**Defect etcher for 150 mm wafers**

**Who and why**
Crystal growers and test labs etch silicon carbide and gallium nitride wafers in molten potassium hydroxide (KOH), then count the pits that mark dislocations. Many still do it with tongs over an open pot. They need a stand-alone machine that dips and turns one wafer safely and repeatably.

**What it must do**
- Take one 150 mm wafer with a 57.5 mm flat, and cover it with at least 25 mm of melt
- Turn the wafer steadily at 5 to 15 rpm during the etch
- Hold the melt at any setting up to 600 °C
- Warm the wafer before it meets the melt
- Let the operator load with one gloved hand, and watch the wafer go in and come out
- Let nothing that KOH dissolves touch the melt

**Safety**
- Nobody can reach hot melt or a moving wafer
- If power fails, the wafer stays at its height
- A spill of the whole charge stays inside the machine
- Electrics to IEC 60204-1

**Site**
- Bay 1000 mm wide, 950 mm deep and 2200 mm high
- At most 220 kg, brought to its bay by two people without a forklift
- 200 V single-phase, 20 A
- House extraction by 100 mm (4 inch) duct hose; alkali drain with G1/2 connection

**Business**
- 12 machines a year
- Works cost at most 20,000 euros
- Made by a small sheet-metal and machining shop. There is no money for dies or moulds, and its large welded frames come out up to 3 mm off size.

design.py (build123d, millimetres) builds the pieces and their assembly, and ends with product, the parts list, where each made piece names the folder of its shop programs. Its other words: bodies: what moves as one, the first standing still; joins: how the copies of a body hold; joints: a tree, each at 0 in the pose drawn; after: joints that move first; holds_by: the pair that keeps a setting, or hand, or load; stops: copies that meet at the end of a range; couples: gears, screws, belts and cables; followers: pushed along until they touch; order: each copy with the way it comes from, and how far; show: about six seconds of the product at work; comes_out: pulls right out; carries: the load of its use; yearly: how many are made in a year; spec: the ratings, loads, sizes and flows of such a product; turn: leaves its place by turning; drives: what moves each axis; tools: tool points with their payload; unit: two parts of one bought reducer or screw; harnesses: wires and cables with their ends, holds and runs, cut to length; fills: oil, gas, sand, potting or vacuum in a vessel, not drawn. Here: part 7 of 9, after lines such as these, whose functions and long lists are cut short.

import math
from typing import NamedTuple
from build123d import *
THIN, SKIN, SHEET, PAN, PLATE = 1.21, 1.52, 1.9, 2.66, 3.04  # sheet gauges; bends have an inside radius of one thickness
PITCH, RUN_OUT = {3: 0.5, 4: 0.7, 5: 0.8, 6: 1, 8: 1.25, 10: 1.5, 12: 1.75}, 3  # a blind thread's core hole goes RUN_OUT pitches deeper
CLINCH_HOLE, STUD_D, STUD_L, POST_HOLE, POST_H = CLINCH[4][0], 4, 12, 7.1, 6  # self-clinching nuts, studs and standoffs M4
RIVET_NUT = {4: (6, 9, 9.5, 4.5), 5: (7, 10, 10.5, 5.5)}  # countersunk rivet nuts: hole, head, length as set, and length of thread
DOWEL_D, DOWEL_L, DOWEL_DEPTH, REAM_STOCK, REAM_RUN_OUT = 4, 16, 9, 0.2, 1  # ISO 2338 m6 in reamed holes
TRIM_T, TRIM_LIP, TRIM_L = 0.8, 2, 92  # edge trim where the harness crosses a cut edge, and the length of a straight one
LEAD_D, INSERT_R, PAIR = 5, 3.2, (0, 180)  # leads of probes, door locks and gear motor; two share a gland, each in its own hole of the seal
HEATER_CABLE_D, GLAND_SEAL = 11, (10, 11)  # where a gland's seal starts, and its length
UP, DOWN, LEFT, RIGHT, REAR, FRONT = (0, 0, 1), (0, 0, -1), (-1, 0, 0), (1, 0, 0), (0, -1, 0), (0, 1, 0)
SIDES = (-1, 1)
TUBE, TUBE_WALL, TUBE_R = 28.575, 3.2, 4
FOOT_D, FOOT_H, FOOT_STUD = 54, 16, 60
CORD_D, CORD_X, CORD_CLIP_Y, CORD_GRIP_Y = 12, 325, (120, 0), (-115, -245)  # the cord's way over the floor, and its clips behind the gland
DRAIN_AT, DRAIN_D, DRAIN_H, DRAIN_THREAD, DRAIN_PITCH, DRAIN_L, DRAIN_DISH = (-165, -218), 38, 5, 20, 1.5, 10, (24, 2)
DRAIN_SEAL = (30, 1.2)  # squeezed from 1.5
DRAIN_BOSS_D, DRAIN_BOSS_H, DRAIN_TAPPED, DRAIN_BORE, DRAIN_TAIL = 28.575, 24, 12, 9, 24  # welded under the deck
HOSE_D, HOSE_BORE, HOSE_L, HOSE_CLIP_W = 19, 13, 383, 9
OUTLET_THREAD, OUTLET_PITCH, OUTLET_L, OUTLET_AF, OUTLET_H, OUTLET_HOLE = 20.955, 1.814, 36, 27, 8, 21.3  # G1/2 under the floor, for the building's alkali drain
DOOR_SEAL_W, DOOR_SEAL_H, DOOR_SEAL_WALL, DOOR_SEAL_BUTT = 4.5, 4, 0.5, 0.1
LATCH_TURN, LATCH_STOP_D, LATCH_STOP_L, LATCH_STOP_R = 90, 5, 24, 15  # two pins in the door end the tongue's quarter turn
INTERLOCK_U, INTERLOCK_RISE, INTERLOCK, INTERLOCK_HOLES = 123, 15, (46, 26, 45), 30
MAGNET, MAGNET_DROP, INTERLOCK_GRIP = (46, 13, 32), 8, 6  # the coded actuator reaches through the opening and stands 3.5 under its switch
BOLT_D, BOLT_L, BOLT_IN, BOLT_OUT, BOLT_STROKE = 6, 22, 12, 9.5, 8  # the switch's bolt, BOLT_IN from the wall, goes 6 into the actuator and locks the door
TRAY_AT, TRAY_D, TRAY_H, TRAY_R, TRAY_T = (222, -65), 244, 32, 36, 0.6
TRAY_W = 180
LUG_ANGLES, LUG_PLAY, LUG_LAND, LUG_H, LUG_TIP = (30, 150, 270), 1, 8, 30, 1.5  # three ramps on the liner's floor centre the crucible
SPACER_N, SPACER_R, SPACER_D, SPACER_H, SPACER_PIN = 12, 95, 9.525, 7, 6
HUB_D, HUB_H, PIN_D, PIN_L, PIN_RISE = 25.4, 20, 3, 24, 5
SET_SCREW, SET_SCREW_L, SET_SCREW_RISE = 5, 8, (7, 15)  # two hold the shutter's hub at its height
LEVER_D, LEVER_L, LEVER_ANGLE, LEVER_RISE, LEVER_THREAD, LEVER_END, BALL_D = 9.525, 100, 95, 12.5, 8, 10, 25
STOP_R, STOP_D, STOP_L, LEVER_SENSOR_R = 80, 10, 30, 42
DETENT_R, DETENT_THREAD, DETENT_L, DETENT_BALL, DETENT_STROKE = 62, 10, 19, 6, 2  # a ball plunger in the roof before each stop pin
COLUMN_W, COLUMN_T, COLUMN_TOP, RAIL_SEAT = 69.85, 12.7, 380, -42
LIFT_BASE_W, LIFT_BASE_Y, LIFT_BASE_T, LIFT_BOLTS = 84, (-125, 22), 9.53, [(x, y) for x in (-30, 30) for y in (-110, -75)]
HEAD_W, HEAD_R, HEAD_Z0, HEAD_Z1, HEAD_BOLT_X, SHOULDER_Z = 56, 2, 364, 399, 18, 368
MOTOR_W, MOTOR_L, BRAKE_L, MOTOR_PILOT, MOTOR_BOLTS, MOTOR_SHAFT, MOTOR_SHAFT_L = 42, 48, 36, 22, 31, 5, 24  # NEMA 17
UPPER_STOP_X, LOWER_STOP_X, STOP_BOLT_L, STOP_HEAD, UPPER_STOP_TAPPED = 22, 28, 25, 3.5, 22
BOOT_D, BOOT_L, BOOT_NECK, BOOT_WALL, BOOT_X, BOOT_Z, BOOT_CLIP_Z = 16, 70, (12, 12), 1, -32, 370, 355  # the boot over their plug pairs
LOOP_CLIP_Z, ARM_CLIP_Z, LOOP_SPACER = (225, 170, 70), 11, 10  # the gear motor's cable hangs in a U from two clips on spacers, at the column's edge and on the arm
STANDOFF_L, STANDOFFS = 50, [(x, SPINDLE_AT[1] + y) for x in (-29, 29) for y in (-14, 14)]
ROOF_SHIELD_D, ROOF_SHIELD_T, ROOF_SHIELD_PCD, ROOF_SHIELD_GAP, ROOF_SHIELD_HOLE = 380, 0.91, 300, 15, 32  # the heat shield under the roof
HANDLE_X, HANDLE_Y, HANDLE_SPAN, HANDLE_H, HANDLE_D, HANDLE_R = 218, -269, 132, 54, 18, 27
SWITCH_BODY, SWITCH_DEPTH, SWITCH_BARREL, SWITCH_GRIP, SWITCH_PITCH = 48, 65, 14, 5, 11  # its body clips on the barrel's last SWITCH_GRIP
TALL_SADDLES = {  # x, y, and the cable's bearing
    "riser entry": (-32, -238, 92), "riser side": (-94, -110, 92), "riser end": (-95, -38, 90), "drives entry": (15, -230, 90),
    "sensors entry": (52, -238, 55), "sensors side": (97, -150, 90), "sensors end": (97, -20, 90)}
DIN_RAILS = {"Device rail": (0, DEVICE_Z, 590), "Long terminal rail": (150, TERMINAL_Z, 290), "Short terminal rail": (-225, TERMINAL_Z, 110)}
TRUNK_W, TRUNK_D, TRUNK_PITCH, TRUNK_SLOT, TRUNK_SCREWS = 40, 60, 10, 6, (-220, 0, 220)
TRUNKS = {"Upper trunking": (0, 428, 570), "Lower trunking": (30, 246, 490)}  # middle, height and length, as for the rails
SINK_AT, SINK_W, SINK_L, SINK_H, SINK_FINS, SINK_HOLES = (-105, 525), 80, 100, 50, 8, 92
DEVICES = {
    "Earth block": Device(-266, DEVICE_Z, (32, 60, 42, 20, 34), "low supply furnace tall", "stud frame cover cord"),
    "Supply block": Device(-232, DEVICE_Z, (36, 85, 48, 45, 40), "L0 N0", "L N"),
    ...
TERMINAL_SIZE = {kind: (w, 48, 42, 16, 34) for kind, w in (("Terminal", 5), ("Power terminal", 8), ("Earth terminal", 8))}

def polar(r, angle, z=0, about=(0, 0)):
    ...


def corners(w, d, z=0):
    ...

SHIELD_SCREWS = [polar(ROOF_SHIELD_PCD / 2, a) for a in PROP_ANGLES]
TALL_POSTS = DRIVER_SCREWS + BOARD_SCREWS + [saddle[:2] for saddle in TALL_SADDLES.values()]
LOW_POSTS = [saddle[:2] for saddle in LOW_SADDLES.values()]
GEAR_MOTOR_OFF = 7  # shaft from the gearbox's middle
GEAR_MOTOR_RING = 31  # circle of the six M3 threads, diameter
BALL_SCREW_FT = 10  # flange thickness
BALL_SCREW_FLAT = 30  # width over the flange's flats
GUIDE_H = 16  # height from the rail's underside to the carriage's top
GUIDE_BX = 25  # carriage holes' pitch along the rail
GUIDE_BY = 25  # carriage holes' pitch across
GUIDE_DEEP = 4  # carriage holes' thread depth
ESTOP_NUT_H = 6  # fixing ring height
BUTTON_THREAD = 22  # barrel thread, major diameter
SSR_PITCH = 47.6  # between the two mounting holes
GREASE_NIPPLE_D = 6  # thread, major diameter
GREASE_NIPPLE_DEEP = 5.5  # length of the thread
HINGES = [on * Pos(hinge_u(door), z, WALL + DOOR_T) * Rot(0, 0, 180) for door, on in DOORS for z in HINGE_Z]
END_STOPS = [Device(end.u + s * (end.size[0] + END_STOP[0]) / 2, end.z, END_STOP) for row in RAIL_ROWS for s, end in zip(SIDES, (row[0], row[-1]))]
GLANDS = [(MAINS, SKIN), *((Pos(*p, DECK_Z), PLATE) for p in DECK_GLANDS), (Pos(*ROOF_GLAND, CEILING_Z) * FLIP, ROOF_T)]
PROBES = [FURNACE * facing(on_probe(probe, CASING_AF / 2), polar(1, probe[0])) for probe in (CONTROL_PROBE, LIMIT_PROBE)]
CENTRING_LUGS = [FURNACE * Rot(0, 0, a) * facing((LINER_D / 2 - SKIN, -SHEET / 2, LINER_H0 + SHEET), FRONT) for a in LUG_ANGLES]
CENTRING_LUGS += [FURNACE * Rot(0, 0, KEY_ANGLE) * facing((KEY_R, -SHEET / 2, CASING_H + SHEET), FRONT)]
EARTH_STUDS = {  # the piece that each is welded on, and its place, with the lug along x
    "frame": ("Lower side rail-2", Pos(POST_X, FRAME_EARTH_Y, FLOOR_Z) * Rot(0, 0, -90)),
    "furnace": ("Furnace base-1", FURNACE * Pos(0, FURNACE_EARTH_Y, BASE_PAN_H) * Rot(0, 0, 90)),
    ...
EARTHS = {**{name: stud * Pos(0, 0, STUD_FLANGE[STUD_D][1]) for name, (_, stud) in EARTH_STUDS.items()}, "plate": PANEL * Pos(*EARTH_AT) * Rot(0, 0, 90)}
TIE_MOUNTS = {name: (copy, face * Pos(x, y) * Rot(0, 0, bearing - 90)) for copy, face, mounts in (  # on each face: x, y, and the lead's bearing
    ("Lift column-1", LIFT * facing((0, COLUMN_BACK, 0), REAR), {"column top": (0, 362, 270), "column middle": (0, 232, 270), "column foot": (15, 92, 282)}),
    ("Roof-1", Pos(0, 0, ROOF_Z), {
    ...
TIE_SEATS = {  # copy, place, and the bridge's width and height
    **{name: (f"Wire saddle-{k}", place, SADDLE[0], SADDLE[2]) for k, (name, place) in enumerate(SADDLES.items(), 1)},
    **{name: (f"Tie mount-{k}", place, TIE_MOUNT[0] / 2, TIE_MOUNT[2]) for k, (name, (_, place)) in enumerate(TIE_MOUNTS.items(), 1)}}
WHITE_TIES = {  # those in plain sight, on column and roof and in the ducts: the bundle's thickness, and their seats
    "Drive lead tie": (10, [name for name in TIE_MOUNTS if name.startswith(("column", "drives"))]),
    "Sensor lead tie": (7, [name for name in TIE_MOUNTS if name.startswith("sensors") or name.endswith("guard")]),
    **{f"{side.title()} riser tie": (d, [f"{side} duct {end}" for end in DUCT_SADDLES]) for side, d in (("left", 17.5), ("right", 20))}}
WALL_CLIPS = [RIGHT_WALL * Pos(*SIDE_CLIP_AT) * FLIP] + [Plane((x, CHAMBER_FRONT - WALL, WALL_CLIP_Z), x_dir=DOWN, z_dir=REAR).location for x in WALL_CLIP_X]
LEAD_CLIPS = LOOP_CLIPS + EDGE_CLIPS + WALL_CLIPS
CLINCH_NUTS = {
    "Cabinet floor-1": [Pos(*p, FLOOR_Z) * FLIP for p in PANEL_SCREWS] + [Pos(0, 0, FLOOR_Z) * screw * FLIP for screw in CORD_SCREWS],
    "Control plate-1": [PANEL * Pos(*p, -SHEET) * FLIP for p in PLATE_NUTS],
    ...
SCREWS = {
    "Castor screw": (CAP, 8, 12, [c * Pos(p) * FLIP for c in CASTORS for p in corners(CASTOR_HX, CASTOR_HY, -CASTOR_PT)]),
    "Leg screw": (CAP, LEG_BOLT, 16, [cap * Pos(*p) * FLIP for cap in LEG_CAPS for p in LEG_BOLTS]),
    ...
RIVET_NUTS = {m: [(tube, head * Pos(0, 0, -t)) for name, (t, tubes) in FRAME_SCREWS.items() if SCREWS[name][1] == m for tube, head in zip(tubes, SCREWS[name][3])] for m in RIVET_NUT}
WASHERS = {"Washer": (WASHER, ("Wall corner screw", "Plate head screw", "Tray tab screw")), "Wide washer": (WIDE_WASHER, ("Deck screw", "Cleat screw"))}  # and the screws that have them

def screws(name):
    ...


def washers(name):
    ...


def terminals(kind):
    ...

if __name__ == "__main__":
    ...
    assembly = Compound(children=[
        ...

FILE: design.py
        *screws("Slider screw"),  # Slider screw
        *screws("Ball nut screw"),  # Ball nut screw
        *screws("Nut block screw"),  # Nut block screw
        *screws("Foot block screw"),  # Foot block screw
        *screws("Head block screw"),  # Head block screw
        *screws("Housing screw"),  # Housing screw
        *screws("Lift motor screw"),  # Lift motor screw
        *screws("Motor cover screw"),  # Motor cover screw
        *screws("Arm screw"),  # Arm screw
        *screws("Bearing cover screw"),  # Bearing cover screw
        *screws("Gear plate screw"),  # Gear plate screw
        *screws("Gear motor screw"),  # Gear motor screw
        *screws("Guard screw"),  # Guard screw
        *screws("Bracket screw"),  # Bracket screw
        *screws("Chassis screw"),  # Chassis screw
        *screws("Hood screw"),  # Hood screw
        *screws("Driver screw"),  # Driver screw
        *screws("Board screw"),  # Board screw
        *screws("Duct screw"),  # Duct screw
        *screws("Plate foot screw"),  # Plate foot screw
        *screws("Plate head screw"),  # Plate head screw
        *screws("Cleat screw"),  # Cleat screw
        *screws("Mounting rail screw"),  # Mounting rail screw
        *screws("Trunking screw"),  # Trunking screw
        *screws("Heat sink screw"),  # Heat sink screw
        *screws("Relay screw"),  # Relay screw
        *screws("Tray lip screw"),  # Tray lip screw
        *screws("Tray tab screw"),  # Tray tab screw
        *washers("Washer"),  # Washer
        *washers("Wide washer"),  # Wide washer
    ])


# ---- The product's lists
def n(name, first=1, last=None):
    """The copies first to last of a piece; n(name, k) alone gives the first k."""
    return [f"{name}-{k}" for k in (range(first, last + 1) if last else range(1, first + 1))]


def every(*names):
    """The one copy of each piece, or all copies of a screw."""
    return [copy for name in names for copy in n(name, len(SCREWS[name][3]) if name in SCREWS else 1)]


def made(material, finish, *names):
    return {name: {"folder": name.lower().replace(" ", "_"), "material": material, "finish": finish} for name in names}


def bought(what, material, finish, grams, *threads, **more):
    return {"bought": what, "material": material, "finish": finish, "grams": grams, **({"threads": list(threads)} if threads else {}), **more}


def thread(male, d, pitch, start, end):
    start, end = ((0, 0, p) if isinstance(p, (int, float)) else p for p in (start, end))
    return {"male": male, "d": d, "pitch": pitch, "from": list(start), "to": list(end)}


def xyz(v):
    return [round(c, 4) for c in (v.position if isinstance(v, Location) else v)]


def put(way, travel, *names):
    return {"put": [name if name[0] == "@" or name[-1].isdigit() else name + "-1" for name in names], "from": xyz(way), "travel": travel}


def group(name, first, *steps):
    return {"group": name, "steps": [{"put": put(UP, 0, *first)["put"]}, *steps]}


def axially(places, travel):
    """Steps that bring these copies in, each along its own axis: one step for each direction."""
    by_way = {}
    for copy, place in places.items():
        by_way.setdefault(tuple(xyz(place.z_axis.direction)), []).append(copy)
    return [put(way, travel, *names) for way, names in by_way.items()]


def drive(name, first=1, last=None):
    _, _, length, places = SCREWS[name]
    return axially({f"{name}-{k}": places[k - 1] for k in range(first, (last or len(places)) + 1)}, length + 2)


def drive_on_washers(name):
    """Steps for these screws' washers, and then for the screws."""
    washer, under = next((washer, under) for washer, (_, under) in WASHERS.items() if name in under)
    heads = [(screw, head) for screw in under for head in SCREWS[screw][3]]
    return axially({f"{washer}-{k}": head for k, (screw, head) in enumerate(heads, 1) if screw == name}, 10) + drive(name)


def drive_singly(name, sunk=0):
    """A step for each screw, where each needs a way of its own."""
    _, _, length, places = SCREWS[name]
    return [put(place.z_axis.direction, length + sunk + 2, f"{name}-{k}") for k, place in enumerate(places, 1)]


def clinched(sheet):
    """The clinch nuts of a sheet, each with its place."""
    nuts = [(name, place) for name, places in CLINCH_NUTS.items() for place in places]
    return {f"Clinch nut-{k}": place for k, (name, place) in enumerate(nuts, 1) if name in (sheet, f"{sheet}-1")}


def clinch(sheet):
    return axially(clinched(sheet), 10)


def weld_studs(*on):
    """Steps that weld the earth studs on these copies."""
    return axially({f"Earth stud-{k}": place for k, (copy, place) in enumerate(EARTH_STUDS.values(), 1) if copy in on}, 15)


TIE_ON = {on: f"{name}-{k}" for name, (_, seats) in WHITE_TIES.items() for k, on in enumerate(seats, 1)}


def ties_round(what):
    return [copy for copy in TIE_ON.values() if what in copy]


def mounts_on(piece):
    """The tie mounts that are stuck on it."""
    return [f"Tie mount-{k}" for k, (copy, _) in enumerate(TIE_MOUNTS.values(), 1) if copy in (piece, f"{piece}-1")]


def earth_steps(*names):
    """Steps that fit the lugs at these earth points."""
    return [step for part in ("Toothed washer", "Earth lug", "Earth nut") for step in axially({f"{part}-{list(EARTHS).index(name) + 1}": EARTHS[name] for name in names}, 15)]


CREAM, CASING_PAINT, LEG_PAINT, DUCT_PVC, BOOT_PVC = "#e3e1d6 paint", "#c4c3b8 paint", "#5b626b paint", "#9094ad plastic", "#8b8a96 plastic"
STEEL, SHEET_STEEL, INOX = "mild steel S235", "steel DC01", "stainless steel 304"
NICKEL = "nickel alloy 200"  # all of it is ordered as low-carbon Nickel 201 (UNS N02201, 0.02% C at most), which stays ductile above 315 C and is worked alike
CHAMBER_SHEET, CHAMBER_GRADE = "PVC", "clear heat-resistant PVC-C"  # the sheet that faces the furnace is ordered in this chlorinated grade (90 C lasting, Vicat 100 C at least), which is worked alike
GALVANISED, SHAFT_STEEL, LINER_STEEL = "galvanised steel DX51D", "stainless steel 316", "stainless steel 310"
ALUMINIUM, BRASS, FIBRE, EPDM = "aluminium 6061-T6", "brass C360", "ceramic fibre board", "rubber EPDM"
BLUE, BLACK, RED, EARTH = "#1f4fb0 plastic", "black rubber", "#b02020 plastic", "#5fa83a plastic"
ORANGE = "#e07818 plastic"  # what stays live with the main switch off
CASTOR = "swivel castor, top plate 77 x 67, 75 x 25 polyurethane, 75 kg"  # any three carry the machine when its legs are off
SCREW_SET = "ball screw and nut 12 x 4, thread 330 long, 8.8 kN"
GUIDE_SET = "profile rail and carriage miniature 15, long, 340 long, 6.37 kN"
STEPPER = "stepper motor NEMA 17, 0.42 N m, 24 V 1.5 A, with spring-applied brake 0.4 N m"
GEAR_MOTOR = "gear motor 37 mm, 12 V, 10 rpm, 1 N m"
DOOR_SEAL = f"self-adhesive hollow D-section seal {DOOR_SEAL_W} x {DOOR_SEAL_H}, soft EPDM 40 Shore A, light grey"
HINGE = "stainless butt hinge 50 x 40 x 1.5, 2 screws a leaf"
TOUCH = "snap-in touch panel 4.3 inch for a 123 x 99 opening, 24 V 3 W"
STOP_BUTTON = "emergency stop button 22 mm, 40 mm head, twist release, 3 NC, spring clamps"
PUSH_BUTTON = "industrial push button 22 mm, momentary, flush, 1 NO, spring clamps"
CONTROLLER = "temperature controller 48 x 48 with panel clamp, 100 to 240 V, 12 V output for SSR, 4 to 20 mA output of the reading"
LIMITER = "safety temperature limiter (latching thermal cut-out) 48 x 48 with panel clamp, type K, 720 C, relay 3 A"  # its probe, beside the coil, reads about 655 with the melt at 600
RELAY = "solid state relay 40 A, 24 to 380 V AC, control 3 to 32 V DC"
MAIN_SWITCH = "rotary isolator switch 2-pole 32 A 250 V for a 22 mm hole, with padlockable handle and shrouded terminals"
DOOR_LOCK = "safety interlock switch with guard locking, 2 NC, 500 N: bolt shot by a spring and drawn by a solenoid, 24 V 4 W"
DETENT = "spring ball plunger M10 x 19, stainless, ball 6, stroke 2, 24 to 45 N"
MELT_PROBE = "hand thermocouple K, nickel sheath 4.8 x 260, with plug"  # for a hand thermometer, when the controller is calibrated
TERMINAL_UNITS = {  # with the case's colour, and the grams of case and metal
    "Terminal": ("snap-on feed-through terminal 2.5 mm2, 24 A", "grey plastic", 4, 3.5),
    "Power terminal": ("snap-on feed-through terminal 6 mm2, 41 A", "grey plastic", 6, 8),
    "Earth terminal": ("snap-on earth terminal 6 mm2", EARTH, 6, 18),
}

pieces = {
    **made(STEEL, CREAM, "Corner post", "Lower cross rail", "Upper cross rail", "Lower side rail", "Upper side rail", "Deck bearer", "Left rear post", "Right rear post"),
    **made(STEEL, CREAM, "Roof rear rail", "Roof front rail", "Roof side rail", "Anchor tab", "Tab cap", "Rail cap", "Corner plate", "Roof", "Lift base", "Lift column", "Lift gusset"),
    **made(STEEL, LEG_PAINT, "Leg", "Leg plate", "Leg cap"),
    **made(SHEET_STEEL, CREAM, "Rear cover", "Front cover", "Side cover", "Cabinet floor", "Tall chassis", "Tall hood", "Low chassis", "Low hood", "Guard bracket"),
    **made(SHEET_STEEL, "#454b52 paint", "Lift guard", "Guard side"),
    **made(SHEET_STEEL, CASING_PAINT, "Left casing", "Right casing", "Furnace leg"),
    **made(STEEL, CASING_PAINT, "Probe boss"),
    **made(GALVANISED, "zinc steel", "Control plate", "Plate cleat", "Cable tray"),
    **made(INOX, "stainless steel", "Drain socket", "End kerb", "Side kerb", "Gland collar", "Roof shield"),
    **made(INOX, "stainless steel", "Deck", "Drain plug", "Furnace base", "Hearth", "Furnace top", "Hearth pillar", "Top pillar", "Shutter socket", "Shutter lever"),
    **made(INOX, "stainless steel", "Latch knob", "Latch tongue", "Slider", "Spindle spacer", "Screw spacer", "Gear motor plate", "Bearing cover"),
    **made(INOX, "polished stainless steel", "Exhaust flange", "Exhaust stub", "Exhaust riser", "Tap boss"),
    **made(SHAFT_STEEL, "stainless steel", "Spindle", "Shutter shaft", "Shutter collar"),
    **made(LINER_STEEL, "stainless steel", "Liner floor", "Liner wall", "Liner flange", "Probe well", "Centring lug"),
    **made(NICKEL, NICKEL, "Crucible floor", "Crucible wall", "Crucible lip", "Shutter plate", "Shutter shield", "Shutter spacer", "Shutter hub"),
    **made(NICKEL, NICKEL, "Holder floor", "Holder ring", "Holder keeper", "Holder bail", "Holder stem", "Holder peg", "Heat baffle", "Cold pin"),
    **made(FIBRE, "white", "Bottom insulation", "Heater shell", "Top insulation"),
    **made("firebrick", "#d9c9a8", "Pedestal"),
    **made(CHAMBER_SHEET, "clear", "Rear wall", "Front wall", "Left wall", "Right wall", "Front door", "Side door", "Magnet packer"),
    **made("PVC", "clear", "Hinge packer", "End drip strip", "Side drip strip"),
    **made(EPDM, BLACK, "End seal", "Side seal", "Exhaust gasket"),
    **made("PTFE", "white plastic", "Shutter bush", "Spindle bush", "Latch sleeve"),
    **made("graphite", "#3a3a3c plastic", "Shutter cup"),
    **made("FR4", "green plastic", "Interface board"),
    **made(ALUMINIUM, "aluminium", "Head block", "Foot block", "Coupling housing", "Motor plate", "Nut block", "Spindle arm"),
    **made(BRASS, "brass", "Lever hub"),
    **made("PA12", "white plastic", "Motor cover"),
    **{name: {"bought": f"{standard} M{d}x{length}", "finish": "stainless steel"} for name, (standard, d, length, _) in SCREWS.items()},
    **{f"{place} bearing {half}": {"bought": f"BEARING {size}"} for place, size in (("Foot", 608), ("Head", 6000), ("Spindle", 6001)) for half in ("inner", "outer")},
    "Washer": {"bought": "ISO7089 M4", "finish": "stainless steel"},
    "Wide washer": bought("extra large washer ISO 7094 M5, stainless", "stainless steel", "stainless steel", 3.6),
    "Foot lock nut": {"bought": "ISO4035 M12"},
    "Screw lock nut": {"bought": "ISO4035 M10x1"},
    "Spindle lock nut": {"bought": "ISO4035 M12x1"},
    "Stop bolt": {"bought": f"ISO4017 M5x{STOP_BOLT_L}"},
    "Stop lock nut": {"bought": "ISO4032 M5"},
    "Hub pin": bought(f"coiled spring pin ISO 8750 {PIN_D} x {PIN_L}, stainless", "stainless steel", "stainless steel", 1),

    "Stop pin": bought(f"coiled spring pin ISO 8750 {STOP_D} x {STOP_L}, stainless", "stainless steel", "stainless steel", 12),
    "Latch stop": bought(f"coiled spring pin ISO 8750 {LATCH_STOP_D} x {LATCH_STOP_L}, stainless", "stainless steel", "stainless steel", 2.6),
    "Detent body": bought(DETENT, "stainless steel", "stainless steel", 7, thread(True, DETENT_THREAD, PITCH[DETENT_THREAD], 0, -DETENT_L)),
    "Detent ball": bought(DETENT, "stainless steel", "stainless steel", 0.9),
    "Detent nut": bought("thin nut ISO 4035 M10, stainless", "stainless steel", "stainless steel", 5.5, thread(False, DETENT_THREAD, PITCH[DETENT_THREAD], 0, 5)),
    "Wave washer": bought("wave spring washer 10 x 16 x 0.2, for 10 mm shaft, 30 N", "stainless spring steel 301", "stainless steel", 0.19, flexible=True),
    "Latch shim": bought("shim ring DIN 988 10 x 16 x 0.5, stainless", "stainless steel", "stainless steel", 0.5),
    "Dowel": {"bought": f"ISO2338 {DOWEL_D}x{DOWEL_L}"},
    "Clinch nut": {"bought": "CLINCH M4", "finish": "stainless steel"},  # hardened stainless, which also clinches in the furnace's pans
    "Roof clinch nut": {"bought": "CLINCH M6", "finish": "stainless steel"},
    **{name: bought(f"blind rivet nut M{m}, countersunk head, sheet 1.5-3.5, steel", "zinc steel", "zinc steel", grams,
                    thread(False, m, PITCH[m], RIVET_NUT[m][3] - RIVET_NUT[m][2], -RIVET_NUT[m][2]), set=True) for name, m, grams in (("Rivet nut", 5, 1.9), ("Duct rivet nut", 4, 1.4))},
    "Flange nut": bought("serrated flange nut M5, DIN 6923, stainless", "stainless steel", "stainless steel", 1.9, thread(False, 5, PITCH[5], 0, 5)),
    "Clinch standoff": {"bought": f"STANDOFF M4x{POST_H}"},
    **{name: bought(f"weld stud ISO 13918 PT M{m} x {STUD_L}, stainless", INOX, "stainless steel", grams, thread(True, m, PITCH[m], 2, STUD_L))
       for name, m, grams in (("Earth stud", STUD_D, 1.1), ("Deck stud", 5, 1.6))},
    "Plate earth stud": {"bought": f"STUD M4x{STUD_L}"},
    "Cord clip": bought("nylon P-clip 12 mm, 10 wide, M4, black", "PA6", "black plastic", 0.95, flexible=True),
    "Loop clip": bought(f"nylon P-clip {LEAD_D} mm, 10 wide, M4, black, heat-stabilised", "PA6", "black plastic", 0.5, flexible=True),
    "Boot clip": bought(f"nylon P-clip {BOOT_D} mm, 10 wide, M4, natural", "PA6", "white plastic", 1.2, flexible=True),
    "Clip spacer": bought(f"stainless round spacer M4 x {LOOP_SPACER}, plain, outside 8", "stainless steel", "stainless steel", 2.8),
    "Connector boot": bought(f"soft boot {BOOT_D} x {BOOT_L} for a plug pair, grey", "TPE", BOOT_PVC, 3.5),
    "Sill trim": bought(f"adhesive-lined edge grommet strip for 1.6 to 2 sheet, {TRIM_L} long", EPDM, BLACK, 0.6, flexible=True),
    "Tray trim": bought(f"adhesive-lined edge grommet strip for 1 to 1.6 sheet, {TRIM_L} long", EPDM, BLACK, 0.6, flexible=True),
    "Notch trim": bought("adhesive-lined edge grommet strip for 1 to 1.6 sheet, 145 long", "rubber EPDM", BLACK, 1, flexible=True),
    "Slot trim": bought("adhesive-lined edge grommet strip for 1 to 1.6 sheet, 125 long", "rubber EPDM", BLACK, 0.8, flexible=True),
    "Harness trim": bought("adhesive-lined edge grommet strip for 1.6 to 2 sheet, 238 long", EPDM, BLACK, 1.6, flexible=True),
    "Window trim": bought("adhesive-lined edge grommet strip for 1.6 to 2 sheet, 102 long", EPDM, BLACK, 0.7, flexible=True),
    "Wire saddle": bought("screw-on cable tie saddle 14 x 11, M4", "PA6", "white plastic", 0.9),
    "Cable tie": bought("cable tie 4.8 x 200, nylon, 220 N", "PA6", "black plastic", 1.2, flexible=True),
    "Hank tie": bought("cable tie 4.8 x 370, nylon, 220 N", "PA6", "black plastic", 2.3, flexible=True),
    **{name: bought("cable tie 2.5 x 100, nylon, natural, 80 N", "PA6", "white plastic", 0.2, flexible=True) for name in WHITE_TIES},
    "Tie mount": bought("self-adhesive cable tie mount 19 x 19, acrylic adhesive, 105 C", "PA6", "white plastic", 0.8),
    "Two-hole insert": bought(f"multi-hole insert for an M20 gland, 2 x {LEAD_D}, EPDM", EPDM, BLACK, 1.3),
    "Cord seal": bought(f"sealing insert for an M20 gland, cable {CORD_D}, EPDM", EPDM, BLACK, 0.4),
    "Heater cable seal": bought(f"sealing insert for an M20 gland, cable {HEATER_CABLE_D}, EPDM", EPDM, BLACK, 0.6),
    "Drain hose": bought(f"chemical hose EPDM {HOSE_BORE} x {HOSE_D}, {HOSE_L} long", EPDM, BLACK, 40),
    "Hose clip": bought("worm-drive hose clip DIN 3017 12 to 22, 9 wide, stainless", "stainless steel", "stainless steel", 10),
    "Drain outlet": bought("bulkhead hose connector G1/2 with tail 13, stainless", SHAFT_STEEL, "stainless steel", 130, thread(True, OUTLET_THREAD, OUTLET_PITCH, 0, -OUTLET_L)),
    "Outlet nut": bought("back nut G1/2, 27 across flats, 6 high, stainless", SHAFT_STEEL, "stainless steel", 14, thread(False, OUTLET_THREAD, OUTLET_PITCH, 0, 6)),
    "Motor grommet": bought("rubber grommet for a 16 mm hole, 16 x 12, 2 mm panel", "rubber", BLACK, 1.44, flexible=True),
    "Grease nipple": bought("grease nipple M6, DIN 71412 B, 45 degrees", "zinc steel", "zinc steel", 6.1, thread(True, GREASE_NIPPLE_D, 1, -GREASE_NIPPLE_DEEP, 0)),
    "Tail sleeve": bought("insulating tube, steatite, 9.5 x 6.5 x 86", "ceramic steatite", "white", 8.7),
    "Shutter O-ring": {"bought": "ORING 12x2", "material": "rubber EPDM"},
    "Latch washer": bought("large washer DIN 9021 M4", "stainless steel", "stainless steel", 1),
    "Liner washer": bought("toothed lock washer DIN 6798 A M4, stainless", "stainless steel", "stainless steel", 0.15),
    "Circlip": bought("shaft circlip DIN 471 8 x 0.8", "spring steel", "blackened steel", 0.2, flexible=True),
    "Hub set screw": bought(f"set screw ISO 4026 M{SET_SCREW} x {SET_SCREW_L}, stainless A4", SHAFT_STEEL, "stainless steel", 0.9, thread(True, SET_SCREW, PITCH[SET_SCREW], 0, SET_SCREW_L)),
    "Standoff": bought("hexagon standoff M4 x 50, male and female", "steel", "zinc steel", 16, thread(True, 4, 0.7, 0, -8), thread(False, 4, 0.7, STANDOFF_L, STANDOFF_L - 10)),
    "Shield spacer": bought(f"stainless round spacer M4 x {ROOF_SHIELD_GAP}, plain, outside 8", "stainless steel", "stainless steel", 4.2),
    "Levelling foot": bought("levelling foot M12 x 60, steel base 54, 400 kg", "steel", "chrome", 190, thread(True, 12, 1.75, FOOT_H + 7, FOOT_H + FOOT_STUD)),
    "Castor plate": bought(CASTOR, "zinc steel", "zinc steel", 153),
    "Castor fork": bought(CASTOR, "zinc steel", "zinc steel", 194),
    "Castor wheel": bought(CASTOR, "rubber", "dark grey plastic", 87),
    "Bow handle": bought("bow handle, aluminium 18, centres 132, M6", "aluminium", "aluminium", 135, *(thread(False, 6, 1, (s * HANDLE_SPAN / 2, 0, 0), (s * HANDLE_SPAN / 2, 0, 14)) for s in SIDES)),
    "Ball knob": bought("ball knob 25, M8", "bakelite", "black plastic", 11, thread(False, LEVER_THREAD, PITCH[LEVER_THREAD], 0, 12)),
    "Drip tray": bought(f"stainless instrument tray {TRAY_D} x {TRAY_W} x {TRAY_H}", INOX, "stainless steel", 310),
    "Wafer": bought("SiC wafer 150 mm", "ceramic SiC", "#5d6b4a", 38, prop=True),
    "Front door seal": bought(f"{DOOR_SEAL}, 1905 long", EPDM, "light grey rubber", 14, tube=DOOR_SEAL_H),
    "Side door seal": bought(f"{DOOR_SEAL}, 1785 long", EPDM, "light grey rubber", 13, tube=DOOR_SEAL_H),
    "Hinge wall leaf": bought(HINGE, "stainless steel", "stainless steel", 19),
    "Hinge door leaf": bought(HINGE, "stainless steel", "stainless steel", 13),
    "Door switch": bought(DOOR_LOCK, "PBT", "dark grey plastic", 120),
    "Door bolt": bought(DOOR_LOCK, "stainless steel", "stainless steel", 4.8),
    "Door magnet": bought("coded magnet actuator 46 x 13 x 32, with a hole for the locking bolt", "PBT", "light grey plastic", 28),
    "Probe clip": bought("screw-on clip for 4.8 rod", "PA6", "light grey plastic", 2),
    "Melt probe": bought(MELT_PROBE, NICKEL, "grey steel", 35),
    "Melt probe plug": bought(MELT_PROBE, "PA6", "#d8b520 plastic", 10),
    "Tap elbow": bought("push-in elbow M5, 6 mm tube, stainless", "stainless steel", "stainless steel", 14, thread(True, 5, 0.8, 0, -4)),
    "Heating coil": bought("heating wire spiral NiCr 80/20, wire 1.6, 9.55 across, 13.3 ohm, 200 V 3000 W", "nichrome", "grey steel", 415),
    "Heater terminal block": bought("ceramic terminal block 2-pole 30 A 250 V", "ceramic steatite", "white", 70),
    "Control thermocouple": bought("thermocouple K, alloy 600 sheath 3 x 180, M8x1, 900 C, insulated, 1 m lead", "stainless steel", "stainless steel", 35, thread(True, 8, 1, 0, -8)),
    "Limit thermocouple": bought("thermocouple K, alloy 600 sheath 3 x 80, M8x1, 900 C, insulated, 1 m lead", "stainless steel", "stainless steel", 30, thread(True, 8, 1, 0, -8)),
    "Guide rail": bought(GUIDE_SET, "bearing steel", "ground steel", 360),
    "Guide block": bought(GUIDE_SET, "bearing steel", "ground steel", 92, *(thread(False, 3, 0.5, (x, y, z), (x, y, z - GUIDE_DEEP)) for x, y, z in corners(GUIDE_BX, GUIDE_BY, GUIDE_H))),
    "Ball screw": bought(SCREW_SET, "bearing steel", "bright steel", 300, thread(True, 10, 1, -36, -20)),
    "Ball nut": bought(SCREW_SET, "bearing steel", "grey steel", 137, thread(False, 6, 1, *((0, y - BALL_SCREW_FLAT / 2, -BALL_SCREW_FT / 2) for y in (0, 8)))),
    "Lift coupling": bought("bellows coupling 2 N m, 25 x 32, clamp hubs, bores 8 and 5", "aluminium", "aluminium", 30),
    "Spindle coupling": bought("bellows coupling 2 N m, 25 x 32, clamp hubs, bores 8 and 6", "aluminium", "aluminium", 30),
    "Lift motor": bought(STEPPER, "steel", "black paint", 543, *(thread(False, 3, 0.5, (x, y, 0), (x, y, -5)) for x, y, _ in corners(MOTOR_BOLTS, MOTOR_BOLTS))),
    "Lift motor shaft": bought(STEPPER, "steel", "bright steel", 7),
    "Gear motor": bought(GEAR_MOTOR, "steel", "zinc steel", 163, *(thread(False, 3, 0.5, *(polar(GEAR_MOTOR_RING / 2, a, z, (0, -GEAR_MOTOR_OFF)) for z in (0, -3))) for a in range(30, 360, 60))),
    "Gear motor shaft": bought(GEAR_MOTOR, "steel", "bright steel", 7),
    "Proximity sensor": bought("inductive sensor, block 30 x 12, 3 mm, PNP 24 V, 2 m lead", "PBT", "black plastic", 12),
    "Touch panel": bought(TOUCH, "PC-ABS", "dark grey plastic", 339),
    "Touch screen": bought(TOUCH, "glass", "#15202b plastic", 21),
    "Emergency stop body": bought(STOP_BUTTON, "PA6", "yellow plastic", 14, thread(True, 22, 1.5, -13, -0.5)),
    "Emergency stop head": bought(STOP_BUTTON, "PA6", "red plastic", 14),
    "Emergency stop nut": bought(STOP_BUTTON, "PA6", "black plastic", 4, thread(False, 22, 1.5, -SHEET, -SHEET - ESTOP_NUT_H)),
    "Emergency stop contacts": bought(STOP_BUTTON, "PA6", "black plastic", 28),
    "Button barrel": bought(PUSH_BUTTON, "PA6", "chrome", 12, thread(True, 22, 1.5, -1, -14)),
    "Button cap": bought(PUSH_BUTTON, "PC", "green plastic", 2.5),
    "Button nut": bought(PUSH_BUTTON, "PA6", "black plastic", 3, thread(False, 22, 1.5, -SHEET, -SHEET - 5)),
    "Button contacts": bought(PUSH_BUTTON, "PA6", "black plastic", 30),
    "Temperature controller": bought(CONTROLLER, "PC-ABS", "black plastic", 110),
    "Controller clamp": bought(CONTROLLER, "PA6", "white plastic", 6),
    "Controller terminals": bought(CONTROLLER, "brass", "zinc steel", 6.6),
    "Temperature limiter": bought(LIMITER, "PC-ABS", "black plastic", 110),
    "Limiter clamp": bought(LIMITER, "PA6", "white plastic", 6),
    "Limiter terminals": bought(LIMITER, "brass", "zinc steel", 6.6),
    "Stepper driver": bought("stepper driver 24 V 2 A with brake output", "aluminium", "black paint", 130),
    "Speed controller": bought("DC motor speed controller, 24 V in, 0 to 12 V 2 A out", "aluminium", "black paint", 110),
    "Draught switch": bought("differential pressure switch 20 to 300 Pa, 24 V, 6 mm port", "PA6", "grey plastic", 120),
    "Wire duct": bought("slotted wiring duct PVC 28 x 40, 703 long", "PVC", DUCT_PVC, 135),
    "Duct cover": bought("wiring duct cover PVC 28, 703 long", "PVC", DUCT_PVC, 55, flexible=True),
    **{name: bought(f"slotted wiring duct PVC {TRUNK_W} x {TRUNK_D}, {length} long", "PVC", DUCT_PVC, round(0.23 * length)) for name, (_, _, length) in TRUNKS.items()},
    **{f"{name} cover": bought(f"wiring duct cover PVC {TRUNK_W}, {length} long", "PVC", DUCT_PVC, round(0.1 * length), flexible=True) for name, (_, _, length) in TRUNKS.items()},
    **{name: bought(f"DIN rail 35 x 7.5, {length} long", "steel", "zinc steel", round(0.35 * length)) for name, (_, _, length) in DIN_RAILS.items()},
    "Leakage breaker": bought("earth leakage circuit breaker 2-pole C20 30 mA 230 V", "PA6", "light grey plastic", 190),
    "Control breaker": bought("circuit breaker 2-pole C6 230 V", "PA6", "light grey plastic", 135),
    "Contactor": bought("snap-on heater contactor 2-pole 25 A AC-1 with 1 NO auxiliary and 1 NC mirror contact, coil 24 V DC", "PA6", "grey plastic", 280),
    "Power supply": bought("snap-on power supply 100 to 240 V in, 24 V 4 A 96 W out", "aluminium", "aluminium", 420),
    "Safety relay": bought("snap-on two-channel safety relay, 24 V, 3 contacts 6 A", "PA6", "yellow plastic", 280),
    "PLC": bought("snap-on PLC with pulse output, relay output, 4 to 20 mA input and RS-485, 14 in, 10 out, 24 V 12 W", "PC-ABS", "dark grey plastic", 415),
    **{kind: bought(what, "PA6", colour, grams) for kind, (what, colour, grams, _) in TERMINAL_UNITS.items()},
    **{f"{kind} clamps": bought(what, "brass", "tin", grams) for kind, (what, _, _, grams) in TERMINAL_UNITS.items()},
    "Earth block": bought("snap-on earth terminal block, 8 ways, 6 mm2", "PA6", EARTH, 60),
    "Supply block": bought("snap-on shrouded mains terminal block 2-pole, 6 mm2, 41 A, orange", "PA6", ORANGE, 70),
    "Plus block": bought("snap-on distribution terminal block, 12 ways, 2.5 mm2, red", "PA6", RED, 55),
    "Minus block": bought("snap-on distribution terminal block, 12 ways, 2.5 mm2, blue", "PA6", BLUE, 55),
    "Heat sink": bought("heat sink for a solid state relay, 100 x 80 x 50, 1.5 K/W", "aluminium", "aluminium", 430, *(thread(False, 4, 0.7, (s * SSR_PITCH / 2, 0, SINK_H), (s * SSR_PITCH / 2, 0, SINK_H - 9)) for s in SIDES)),
    "Solid state relay base": bought(RELAY, "aluminium", "aluminium", 20.5),
    "Solid state relay": bought(RELAY, "PBT", "black plastic", 75),
    "Solid state relay terminals": bought(RELAY, "brass", "zinc steel", 7.6),
    "Earth nut": {"bought": "ISO4032 M4", "finish": "stainless steel"},
    "Toothed washer": bought("toothed lock washer DIN 6798 A M4, stainless", "stainless steel", "stainless steel", 0.15),
    "Rail end stop": bought("snap-on end stop for a 35 rail", "PA6", "grey plastic", 7),
    "Drain seal": bought("flat sealing ring 20 x 30 x 1.5, EPDM", "rubber EPDM", BLACK, 0.7),
    "Earth lug": bought("ring terminal M4, 4 mm2", "copper", "tin", 2),
    "Filter fan": bought("snap-in filter fan for a 92 opening, 20 m3/h, 24 V 3 W", "ABS", "light grey plastic", 220),
    "Main switch": bought(MAIN_SWITCH, "PA6", "black plastic", 130),
    "Main switch handle": bought(MAIN_SWITCH, "PA6", "red plastic", 25),
    "Main switch plate": bought(MAIN_SWITCH, "PA6", "yellow plastic", 25, thread(True, BUTTON_THREAD, 1.5, 0, -SWITCH_BARREL)),
    "Main switch nut": bought(MAIN_SWITCH, "PA6", "black plastic", 2, thread(False, BUTTON_THREAD, 1.5, 0, 5)),
    "Cable gland": bought("nickel-plated cable gland M20 x 1.5, cable 7 to 13 mm", "brass", "chrome", 47, thread(True, 20, 1.5, 0, -9)),
    "Gland nut": bought("hex lock nut M20x1.5, 24 across flats, 4 high", "brass", "chrome", 5, thread(False, 20, 1.5, 0, 4)),
    "Grommet": bought("steatite lead-through bush for a 16 hole, bore 12", "ceramic steatite", "white", 3.8),
    "Cord boot": bought("cord guard M20 with strain relief clamp", "rubber", BLACK, 12),
    "Cord clamp": bought("cord guard M20 with strain relief clamp", "zinc", "chrome", 30),
    "Plug clip": bought("screw-on pipe clip 28", "PA6", "white plastic", 3),
    "Mains plug": bought("locking mains plug 2-pole and earth, 250 V 20 A, moulded on its 8 m cord", "PA6", "white plastic", 60),
}
pieces["Drain plug"]["threads"] = [thread(True, DRAIN_THREAD, DRAIN_PITCH, -DRAIN_L, DRAIN_SEAL[1] - 3)]
pieces["Drain socket"]["threads"] = [thread(False, DRAIN_THREAD, DRAIN_PITCH, 0, -DRAIN_TAPPED)]
pieces["Head block"]["threads"] = [thread(False, 5, PITCH[5], *((UPPER_STOP_X, 0, HEAD_Z0 + z) for z in (0, UPPER_STOP_TAPPED)))]
pieces["Shutter lever"]["threads"] = [thread(True, LEVER_THREAD, PITCH[LEVER_THREAD], *(LEVER_L - HUB_D / 2 + z for z in (0, LEVER_END)))]

# The frame is MIG welded; stainless and nickel are TIG welded with like filler; studs are welded on by capacitor discharge, before the coat.
welds = [(f"Corner post-{k + 1}", f"{level} {rail_name}") for k in range(4) for level in ("Lower", "Upper") for rail_name in (f"cross rail-{k // 2 + 1}", f"side rail-{k % 2 + 1}")]
welds += [(f"Deck bearer-{j}", f"Upper side rail-{k}") for j in (1, 2) for k in (1, 2)]
welds += [(post, other) for k, post in enumerate(("Left rear post-1", "Right rear post-1"), 1) for other in (f"Corner post-{k}", "Upper cross rail-1", "Roof rear rail-1", f"Roof side rail-{k}")]
welds += [("Roof front rail-1", other) for other in n("Roof side rail", 2) + n("Rail cap", 2)] + list(zip(n("Anchor tab", 4), n("Tab cap", 4)))
welds += [(f"{name}-{k + 1}", f"Lower side rail-{k % 2 + 1}") for k in range(4) for name in ("Anchor tab", "Corner plate")]
welds += [(f"Corner plate-{k + 1}", f"Lower cross rail-{k // 2 + 1}") for k in range(4)]
welds += [(f"Leg-{k}", f"Leg {end}-{k}") for k in range(1, 5) for end in ("plate", "cap")]
welds += [(f"Earth stud-{k}", copy) for k, (copy, _) in enumerate(EARTH_STUDS.values(), 1)] + [(stud, "Deck-1") for stud in n("Deck stud", 4)]
welds += [(spacer, disc) for spacer in n("Shutter spacer", SPACER_N) for disc in ("Shutter plate-1", "Shutter shield-1")]
welds += [("Probe boss-1", "Right casing-1"), ("Probe boss-2", "Left casing-1"), *((pin, "Heating coil-1") for pin in n("Cold pin", 2))]
welds += [(baffle, "Holder stem-1") for baffle in n("Heat baffle", 2)] + list(zip(n("Holder peg", 2), every("Holder stem", "Holder ring")))
welds += [(piece, "Deck-1") for piece in ("Drain socket-1", *n("End kerb", 2), *n("Side kerb", 2), *n("Gland collar", 2))] + [(end, side) for end in n("End kerb", 2) for side in n("Side kerb", 2)]
welds += [(piece, "Liner floor-1") for piece in ("Probe well-1", *n("Centring lug", len(LUG_ANGLES)))] + [every("Crucible wall", "Crucible lip")]
welds += [(f"Centring lug-{len(CENTRING_LUGS)}", "Liner flange-1")]
welds += [every(*pair) for pair in (
    ("Liner floor", "Liner wall"), ("Liner wall", "Liner flange"), ("Crucible floor", "Crucible wall"), ("Shutter hub", "Shutter plate"), ("Shutter socket", "Furnace top"),
    ("Exhaust flange", "Exhaust stub"), ("Exhaust stub", "Exhaust riser"), ("Tap boss", "Exhaust stub"), ("Lift base", "Lift column"), ("Lift gusset", "Lift column"),
    ("Lift gusset", "Lift base"), ("Lift guard", "Guard side"), ("Holder floor", "Holder ring"), ("Holder ring", "Holder bail"), ("Holder bail", "Holder stem"))]
RAIL_MODULES = {**{"Contactor-2" if name == "Second contactor" else f"{name}-1": device for name, device in DEVICES.items()}, **dict(zip(n("Rail end stop", len(END_STOPS)), END_STOPS)),
                **{f"{kind}-{k}": device for kind in TERMINAL_SIZE for k, device in enumerate(terminals(kind), 1)}}
ALONG_RAILS = [[name, name.replace("-", " clamps-")] if name.partition("-")[0] in TERMINAL_SIZE else [name]
               for name in sorted(RAIL_MODULES, key=lambda name: (RAIL_MODULES[name].z, RAIL_MODULES[name].u))]
FRAME_NUTS = {f"{name}-{k}": nut for name, m in (("Rivet nut", 5), ("Duct rivet nut", 4)) for k, nut in enumerate(RIVET_NUTS[m], 1)}
POSTS = n("Clinch standoff", len(TALL_POSTS + LOW_POSTS))
POSTS_OF = {"Tall chassis-1": POSTS[:len(TALL_POSTS)], "Low chassis-1": POSTS[len(TALL_POSTS):]}
# Threads that turn or shake get medium threadlocker: castors, legs, latches, the shutter's knob, the carriage, both motors,
# and the lock nuts of ball screw and spindle. They stand here as threads alone
joins = [[*pair, "weld"] for pair in welds] + [
    ["Drip tray-1", "Deck-1", "rests"], ["Crucible floor-1", "Liner floor-1", "rests"], ["Holder peg-1", "Spindle-1", "rests"],
    ["Grommet-1", "Furnace base-1", "rests"], ["Grommet-2", "Hearth-1", "rests"], ["Pedestal-1", "Bottom insulation-1", "rests"], ["Wafer-1", "Holder floor-1", "rests"],
    *([clip, "Drain hose-1", "clamp"] for clip in n("Hose clip", 2)), *(["Drain hose-1", tail, "press"] for tail in every("Drain socket", "Drain outlet")),
    *([insert, gland, "press"] for insert, gland in zip(("Cord seal-1", "Heater cable seal-1", *n("Two-hole insert", 2)), n("Cable gland", len(GLANDS)))),
    *([f"Tie mount-{k}", copy, "glue"] for k, (copy, _) in enumerate(TIE_MOUNTS.values(), 1)),
    *([copy, TIE_SEATS[on][0], "tie"] for on, copy in TIE_ON.items()),
    ["Hank tie-1", "Bow handle-2", "tie"], ["Boot clip-1", "Connector boot-1", "clamp"], *([trim, sheet, "glue"] for trim, sheet in zip(n("Sill trim", 2), POSTS_OF)),
    ["Shutter cup-1", "Shutter socket-1", "press"], *([pin, "Roof-1", "press"] for pin in n("Stop pin", 2)),
    *([nut, sheet, "press"] for sheet in CLINCH_NUTS for nut in clinched(sheet)),
    *([nut, "Roof-1", "press"] for nut in n("Roof clinch nut", len(LIFT_BOLTS))),
    *([nut, tube, "stake"] for nut, (tube, _) in FRAME_NUTS.items()),  # upset behind the wall by the setting tool, after the coat
    *([post, sheet, "press"] for sheet, posts in POSTS_OF.items() for post in posts),
    *([pin, door, "press"] for k, door in enumerate(every("Front door", "Side door"), 1) for pin in n("Latch stop", 2 * k - 1, 2 * k)),
    ["Plate earth stud-1", "Control plate-1", "press"],
    *([dowel, piece, "press"] for dowel, piece in zip(n("Dowel", 5), every("Lift column", "Slider", "Slider", "Nut block", "Nut block"))),
    *([trim, sheet, "glue"] for trim, sheet in zip(n("Notch trim", 2) + n("Slot trim", 2), every("Rear cover", "Rear cover", "Tall hood", "Low hood"))),
    *([trim, "Control plate-1", "glue"] for trim in (*n("Harness trim", 2), "Window trim-1")), *([trim, tray, "glue"] for trim, tray in zip(n("Tray trim", 2), n("Cable tray", 2))),
    *([strip, f"{side} wall-1", "glue"] for strip, side in zip(n("End drip strip", 2) + n("Side drip strip", 2), ("Rear", "Front", "Left", "Right"))),  # solvent cement, in the mitres too
    ["Front door seal-1", "Front wall-1", "glue"], ["Side door seal-1", "Right wall-1", "glue"],
    ["Motor grommet-1", "Motor cover-1", "snap"], ["Shutter lever-1", "Lever hub-1", "braze"],
    *([pin, other, "press"] for pin, hub in zip(n("Hub pin", 2), every("Shutter collar", "Lever hub")) for other in (hub, "Shutter shaft-1")),
    *([ring_name, "Ball screw-1", "press"] for ring_name in (*n("Head bearing inner", 2), "Foot bearing inner-1")),  # push fits on h6, held by lock nut and circlip
    *([ring_name, "Spindle-1", "press"] for ring_name in n("Spindle bearing inner", 2)),
    *([ring_name, "Spindle arm-1", "press"] for ring_name in n("Spindle bearing outer", 2)),
    ["Lift coupling-1", "Ball screw-1", "clamp"], ["Lift coupling-1", "Lift motor shaft-1", "clamp"],
    ["Spindle coupling-1", "Spindle-1", "clamp"], ["Spindle coupling-1", "Gear motor shaft-1", "clamp"],
    ["Plug clip-1", "Mains plug-1", "clamp"], ["Cord boot-1", "Cable gland-1", "clamp"],
    *([clip, "Melt probe-1", "clamp"] for clip in n("Probe clip", 2)),
    *([name, f"{rail_name}-1", "snap"] for name, device in RAIL_MODULES.items() for rail_name, (u, z, length) in DIN_RAILS.items() if z == device.z and abs(device.u - u) < length / 2),
    *([f"{name} cover-1", f"{name}-1", "snap"] for name in TRUNKS), ["Filter fan-1", "Front cover-1", "snap"], ["Touch panel-1", "Tall chassis-1", "snap"],
    ["Touch screen-1", "Touch panel-1", "glue"], ["Controller clamp-1", "Temperature controller-1", "clamp"], ["Limiter clamp-1", "Temperature limiter-1", "clamp"],
]


def door_copies(k, leaf):
    return [leaf, f"Magnet packer-{k}", f"Door magnet-{k}", f"Latch shim-{k}", f"Wave washer-{k}", *n("Latch stop", 2 * k - 1, 2 * k),
            *n("Hinge door leaf", 2 * k - 1, 2 * k), *n("Hinge door screw", 4 * k - 3, 4 * k), *n("Door magnet screw", 2 * k - 1, 2 * k)]


def latch_copies(k):
    return [f"Latch {part}-{k}" for part in ("knob", "sleeve", "tongue", "washer", "screw")]

def door_steps(k, leaf, out):
    inward = -Vector(out)
    return [
        group(f"door {k}", [leaf], put(out, 30, *n("Latch stop", 2 * k - 1, 2 * k)), put(out, 20, f"Latch shim-{k}"), put(out, 20, f"Wave washer-{k}"), put(out, 40, f"Latch knob-{k}"),
              *(put(inward, 20, f"Latch {part}-{k}") for part in ("sleeve", "tongue", "washer")), *drive("Latch screw", k, k),
              put(inward, 20, f"Magnet packer-{k}"), put(inward, 20, f"Door magnet-{k}"), *drive("Door magnet screw", 2 * k - 1, 2 * k),
              *(put(out, 20, f"Hinge wall leaf-{j}", f"Hinge door leaf-{j}") for j in (2 * k - 1, 2 * k)), *drive("Hinge door screw", 4 * k - 3, 4 * k)),
        {"put": [f"@door {k}"], "path": [xyz(HINGES[2 * k - 1].x_axis.direction * 20), xyz(Vector(out) * 150)], "aside": {f"Door bolt-{k}": [0, 0, BOLT_STROKE]}},
        put(HINGES[2 * k - 1].x_axis.direction, 25, *n("Hinge packer", 2 * k - 1, 2 * k)), *drive("Hinge wall screw", 4 * k - 3, 4 * k)]


def button_steps(k):
    return [put(FRONT, 40, f"Button barrel-{k}", f"Button cap-{k}"), put(REAR, 40, f"Button nut-{k}"), put(REAR, 40, f"Button contacts-{k}")]


def bearing(place, k):
    return f"{place} bearing inner-{k}", f"{place} bearing outer-{k}"


order = [
    {"put": n("Corner post", 4)},
    *(put(DOWN, 40, *n(name, 2)) for name in ("Lower cross rail", "Lower side rail")),
    *(put(UP, 40, *n(name, 2)) for name in ("Upper cross rail", "Upper side rail", "Deck bearer")),
    put(UP, 500, *n("Anchor tab", 4)), put(DOWN, 20, *n("Corner plate", 4)), put(UP, 40, "Left rear post", "Right rear post"),
    put(UP, 40, "Roof rear rail"), put(UP, 40, *n("Roof side rail", 2)), put(UP, 40, "Roof front rail"),
    *(put(way, 20, f"Rail cap-{k}", f"Tab cap-{k}", f"Tab cap-{k + 2}") for k, way in enumerate((LEFT, RIGHT), 1)),
    *weld_studs(*n("Lower side rail", 2), "Upper side rail-2"), *axially({nut: place for nut, (_, place) in FRAME_NUTS.items()}, 15),
    *(put(DOWN, 30, *(f"Castor {part}-{k}" for part in ("plate", "fork", "wheel"))) for k in range(1, 5)), *drive_singly("Castor screw"),
    *(step for k in range(1, 5) for step in (
        group(f"leg {k}", [f"Leg cap-{k}"], put(DOWN, 20, f"Leg-{k}"), put(DOWN, 20, f"Leg plate-{k}"),
              put(DOWN, 10, f"Foot lock nut-{k}"), put(DOWN, 50, f"Levelling foot-{k}")),
        put(DOWN, 20, f"@leg {k}"), *drive("Leg screw", 3 * k - 2, 3 * k))),
    group("floor", ["Cabinet floor"], *clinch("Cabinet floor")),
    {"put": ["@floor"], "path": [[0, 0, 5], [0, 700, 0]]}, *drive("Floor screw", 1, 2),
    put(UP, 50, "Drain outlet"), put(DOWN, 50, "Outlet nut"), put(UP, 50, "Drain hose"), *(put(UP, HOSE_L + 20, f"Hose clip-{k}") for k in (2, 1)),
    group("deck", ["Deck"], put(UP, 20, *n("End kerb", 2)), put(UP, 20, *n("Side kerb", 2)), put(UP, 20, *n("Gland collar", 2)), put(DOWN, 20, "Drain socket"),
          put(UP, 15, *n("Deck stud", 4)), *weld_studs("Deck-1"), *earth_steps("deck"),
          put(UP, 30, "Drain seal"), put(UP, 30, "Drain plug", *n("Cable gland", 2, 3)), put(DOWN, 20, *n("Gland nut", 2, 3)), put(UP, 20, "Heater cable seal", "Two-hole insert-1")),
    {"put": ["@deck"], "path": [[0, 0, 55], [0, 700, 0]]}, *drive_on_washers("Deck screw"),  # finger tight until the roof is on

    group("hearth", ["Hearth"], *clinch("Hearth"), put(UP, 20, *n("Top pillar", 4)), *drive("Pillar screw")),
    group("furnace top", ["Furnace top"], put(UP, 20, "Shutter socket"), *weld_studs("Furnace top-1"), *clinch("Furnace top"), put(UP, 20, "Shutter cup"), *earth_steps("furnace top")),
    group("element", ["Heating coil"], put(DOWN, 20, *n("Cold pin", 2))),
    *(group(half, [half], put(probe.z_axis.direction, 20, f"Probe boss-{k}"), *weld_studs(f"{half}-1"), *earth_steps(half.lower()))
      for k, half, probe in zip((1, 2), ("Right casing", "Left casing"), PROBES)),
    group("furnace", ["Furnace base"], *weld_studs("Furnace base-1"), *clinch("Furnace base"),
          put(DOWN, 30, *n("Furnace leg", 4)), *drive("Furnace leg screw"), put(DOWN, 15, *n("Flange nut", 5, 12)),
          *earth_steps("furnace", "for left casing", "for right casing"),
          put(UP, 20, "Heater terminal block", "Grommet-1", *n("Hearth pillar", 4)), *drive("Heater terminal screw"), *drive("Base screw"),
          put(UP, 40, "@hearth"), *drive("Hearth screw"), put(UP, 20, "Grommet-2"),
          put(UP, 340, "Bottom insulation"), put(UP, 100, *n("Tail sleeve", 2)),
          *(put(UP, 340, name) for name in ("Heater shell", "@element", "Pedestal", "Top insulation", "@furnace top")), *drive("Furnace top screw"), *earth_steps("for furnace top"),
          put(LEFT, 220, "@Left casing"), put(RIGHT, 220, "@Right casing"), *drive("Casing screw")),
    put(UP, 760, "@furnace"), *(put(UP, 15, nut) for nut in n("Flange nut", 4)),
    group("liner floor", ["Liner floor"], put(UP, 20, *n("Centring lug", len(LUG_ANGLES))), put(DOWN, 20, "Probe well")),
    group("liner", ["Liner wall"], put(DOWN, 40, "@liner floor"), put(UP, 20, "Liner flange"), put(UP, 20, f"Centring lug-{len(CENTRING_LUGS)}")),
    put(UP, 500, "@liner"), put(UP, 15, "Liner washer"), *drive("Liner screw"),
    group("crucible", ["Crucible wall"], put(DOWN, 20, "Crucible floor"), put(UP, 20, "Crucible lip")), put(UP, 500, "@crucible"),
    group("shutter", ["Shutter plate"], put(UP, 20, "Shutter hub"), put(DOWN, 20, *n("Shutter spacer", SPACER_N)), put(DOWN, 20, "Shutter shield"),
          put(UP, 50, "Shutter shaft"), put(FRONT, 40, *n("Hub set screw", 2)), put(UP, 220, "Shutter collar"), put(FRONT, 40, "Hub pin-1")),
    put(UP, 350, "@shutter"),

    put(UP, 20, *n("End seal", 2)), put(UP, 20, *n("Side seal", 2)),
    group("walls", ["Left wall", "Right wall"], put(REAR, 20, "Rear wall"), put(FRONT, 20, "Front wall"), *drive_on_washers("Wall corner screw"),
          put(DOWN, 40, *n("End drip strip", 2)), put(DOWN, 40, *n("Side drip strip", 2)),
          put(REAR, 20, "Door switch-1", "Door bolt-1"), put(LEFT, 20, "Door switch-2", "Door bolt-2"), *drive_singly("Door switch screw", INTERLOCK[2] - INTERLOCK_GRIP),
          put(REAR, 20, *n("Probe clip", 2)), *drive("Probe clip screw"),
          put(UP, 300, "Melt probe"), put(REAR, 20, "Melt probe plug"), *axially({f"Loop clip-{LEAD_CLIPS.index(clip) + 1}": clip for clip in WALL_CLIPS}, 20), *drive("Wall clip screw"),
          put(FRONT, 20, "Front door seal"), put(RIGHT, 20, "Side door seal")),
    put(UP, 920, "@walls"), *drive_singly("Wall foot screw", TUBE), put(UP, 20, *n("End seal", 3, 4)), put(UP, 20, *n("Side seal", 3, 4)),

    # Dowels and bearings are pressed on the bench, with the bare slider, nut block or end of the screw on the anvil.
    group("slider", ["Slider"], put(FRONT, 20, *n("Dowel", 2, 3)), put(REAR, 20, "Guide block"), *drive("Slider screw")),
    group("nut block", ["Nut block"], put(FRONT, 20, *n("Dowel", 4, 5))),
    group("head", ["Head block"], put(DOWN, 10, "Stop lock nut-1"), put(DOWN, 30, "Stop bolt-1")),
    group("foot", ["Foot block"], put(UP, 10, "Stop lock nut-2"), put(UP, 30, "Stop bolt-2")),
    group("screw", ["Ball screw", "Ball nut"], put(UP, 140, "@nut block"), *drive("Ball nut screw"), put(FRONT, 20, "Grease nipple"),
          put(UP, 80, "@head"), *(put(UP, 70, *bearing("Head", k)) for k in (1, 2)), put(UP, 50, "Screw spacer"), put(UP, 50, "Screw lock nut"),
          put(DOWN, 20, *bearing("Foot", 1)), put(DOWN, 10, "Circlip"), put(REAR, 60, "@slider"), *drive("Nut block screw")),
    group("lift motor", ["Lift motor", "Lift motor shaft"], put(DOWN, 40, "Motor plate"), *drive("Lift motor screw")),
    group("arm", ["Spindle arm"], put(DOWN, 20, *bearing("Spindle", 1)), put(UP, 50, "Spindle spacer"), put(UP, 20, *bearing("Spindle", 2)),
          put(DOWN, 80, "Spindle"), put(UP, 30, "Spindle lock nut"), put(UP, 30, "Bearing cover-1"), put(DOWN, 400, "Bearing cover-2"), *drive("Bearing cover screw"),
          put(UP, 20, "Spindle coupling"), put(UP, 20, *n("Standoff", 4)), put(RIGHT, 20, "Clip spacer-1"), put(RIGHT, 20, "Loop clip-1"), *drive("Loop clip screw", 1, 1)),
    group("gear motor", ["Gear motor", "Gear motor shaft"], put(DOWN, 30, "Gear motor plate"), *drive("Gear motor screw")),
    group("lift", ["Lift base"], put(UP, 20, "Lift column"), put(REAR, 80, "Lift gusset"), put(UP, 20, "Dowel-1"),
          put(FRONT, 80, "Guide rail"), *drive("Guide screw"), put(FRONT, 80, *n("Proximity sensor", 2)), *drive("Sensor screw", 1, 4),
          put(FRONT, 80, "@foot"), *drive_singly("Foot block screw", 20),  # finger tight until the screw's bearing has centred it
          put(UP, COLUMN_TOP, "@screw"), *drive("Head block screw"),  # it hangs by the head block, and the guide block runs off its arbor onto the rail
          put(UP, 50, "Coupling housing"), put(UP, 40, "Lift coupling"), put(UP, 40, "@lift motor"), *drive("Housing screw"),
          put(UP, 120, "Motor cover"), *drive("Motor cover screw"), put(UP, 10, "Motor grommet"),
          put(FRONT, 80, "@arm"), *drive("Arm screw"), put(UP, 200, "@gear motor"), *drive("Gear plate screw"),
          put(RIGHT, 20, "Clip spacer-2"), put(RIGHT, 20, *n("Loop clip", 2, 4)), *drive("Loop clip screw", 2, 2), *drive("Edge clip screw"), put(REAR, 80, *mounts_on("Lift column"))),
    group("roof", ["Roof"], put(DOWN, 10, *n("Roof clinch nut", len(LIFT_BOLTS))), put(UP, 20, *n("Stop pin", 2), *n("Bow handle", 2), "Spindle bush", "Shutter bush", *n("Proximity sensor", 3, 4)),
          *(put(UP, 20, f"Detent body-{k}", f"Detent ball-{k}") for k in (1, 2)), put(UP, 20, *n("Detent nut", 2)),
          *drive("Handle screw"), *drive("Bush screw"), *drive("Sensor screw", 5, 8), put(UP, 20, *mounts_on("Roof")),
          put(DOWN, 20, "Cable gland-4"), put(UP, 20, "Gland nut-4"), put(DOWN, 20, "Two-hole insert-2"),
          put(DOWN, 20, *n("Shield spacer", len(SHIELD_SCREWS))), put(DOWN, 20, "Roof shield"), *drive("Shield screw")),
    put(UP, 220, "@roof"), *drive("Roof screw"), *drive("Wall head screw"), put(UP, 300, "@lift"), *drive("Lift base screw"),
    group("lever", ["Lever hub"], put(polar(1, LEVER_ANGLE), 20, "Shutter lever")),
    put(UP, 190, "Shutter O-ring"), put(UP, 190, "@lever"), put(polar(1, LEVER_ANGLE - 90), 30, "Hub pin-2"), put(polar(1, LEVER_ANGLE), 20, "Ball knob"),

    group("tall box", ["Tall chassis"], *weld_studs("Tall chassis-1"), *clinch("Tall chassis"), put(DOWN, 10, *POSTS_OF["Tall chassis-1"]), *earth_steps("tall box"),
          put(FRONT, 60, "Touch panel", "Touch screen"), put(FRONT, 60, "Emergency stop body", "Emergency stop head"),
          put(REAR, 40, "Emergency stop nut"), put(REAR, 40, "Emergency stop contacts"), *button_steps(1), *button_steps(2),
          put(UP, 220, "Stepper driver", "Speed controller", "Draught switch", "Interface board", "Sill trim-1", *mounts_on("Tall chassis"), *n("Wire saddle", len(TALL_SADDLES))),
          *drive("Saddle screw", 1, len(TALL_SADDLES)), *drive("Driver screw"), *drive("Board screw")),
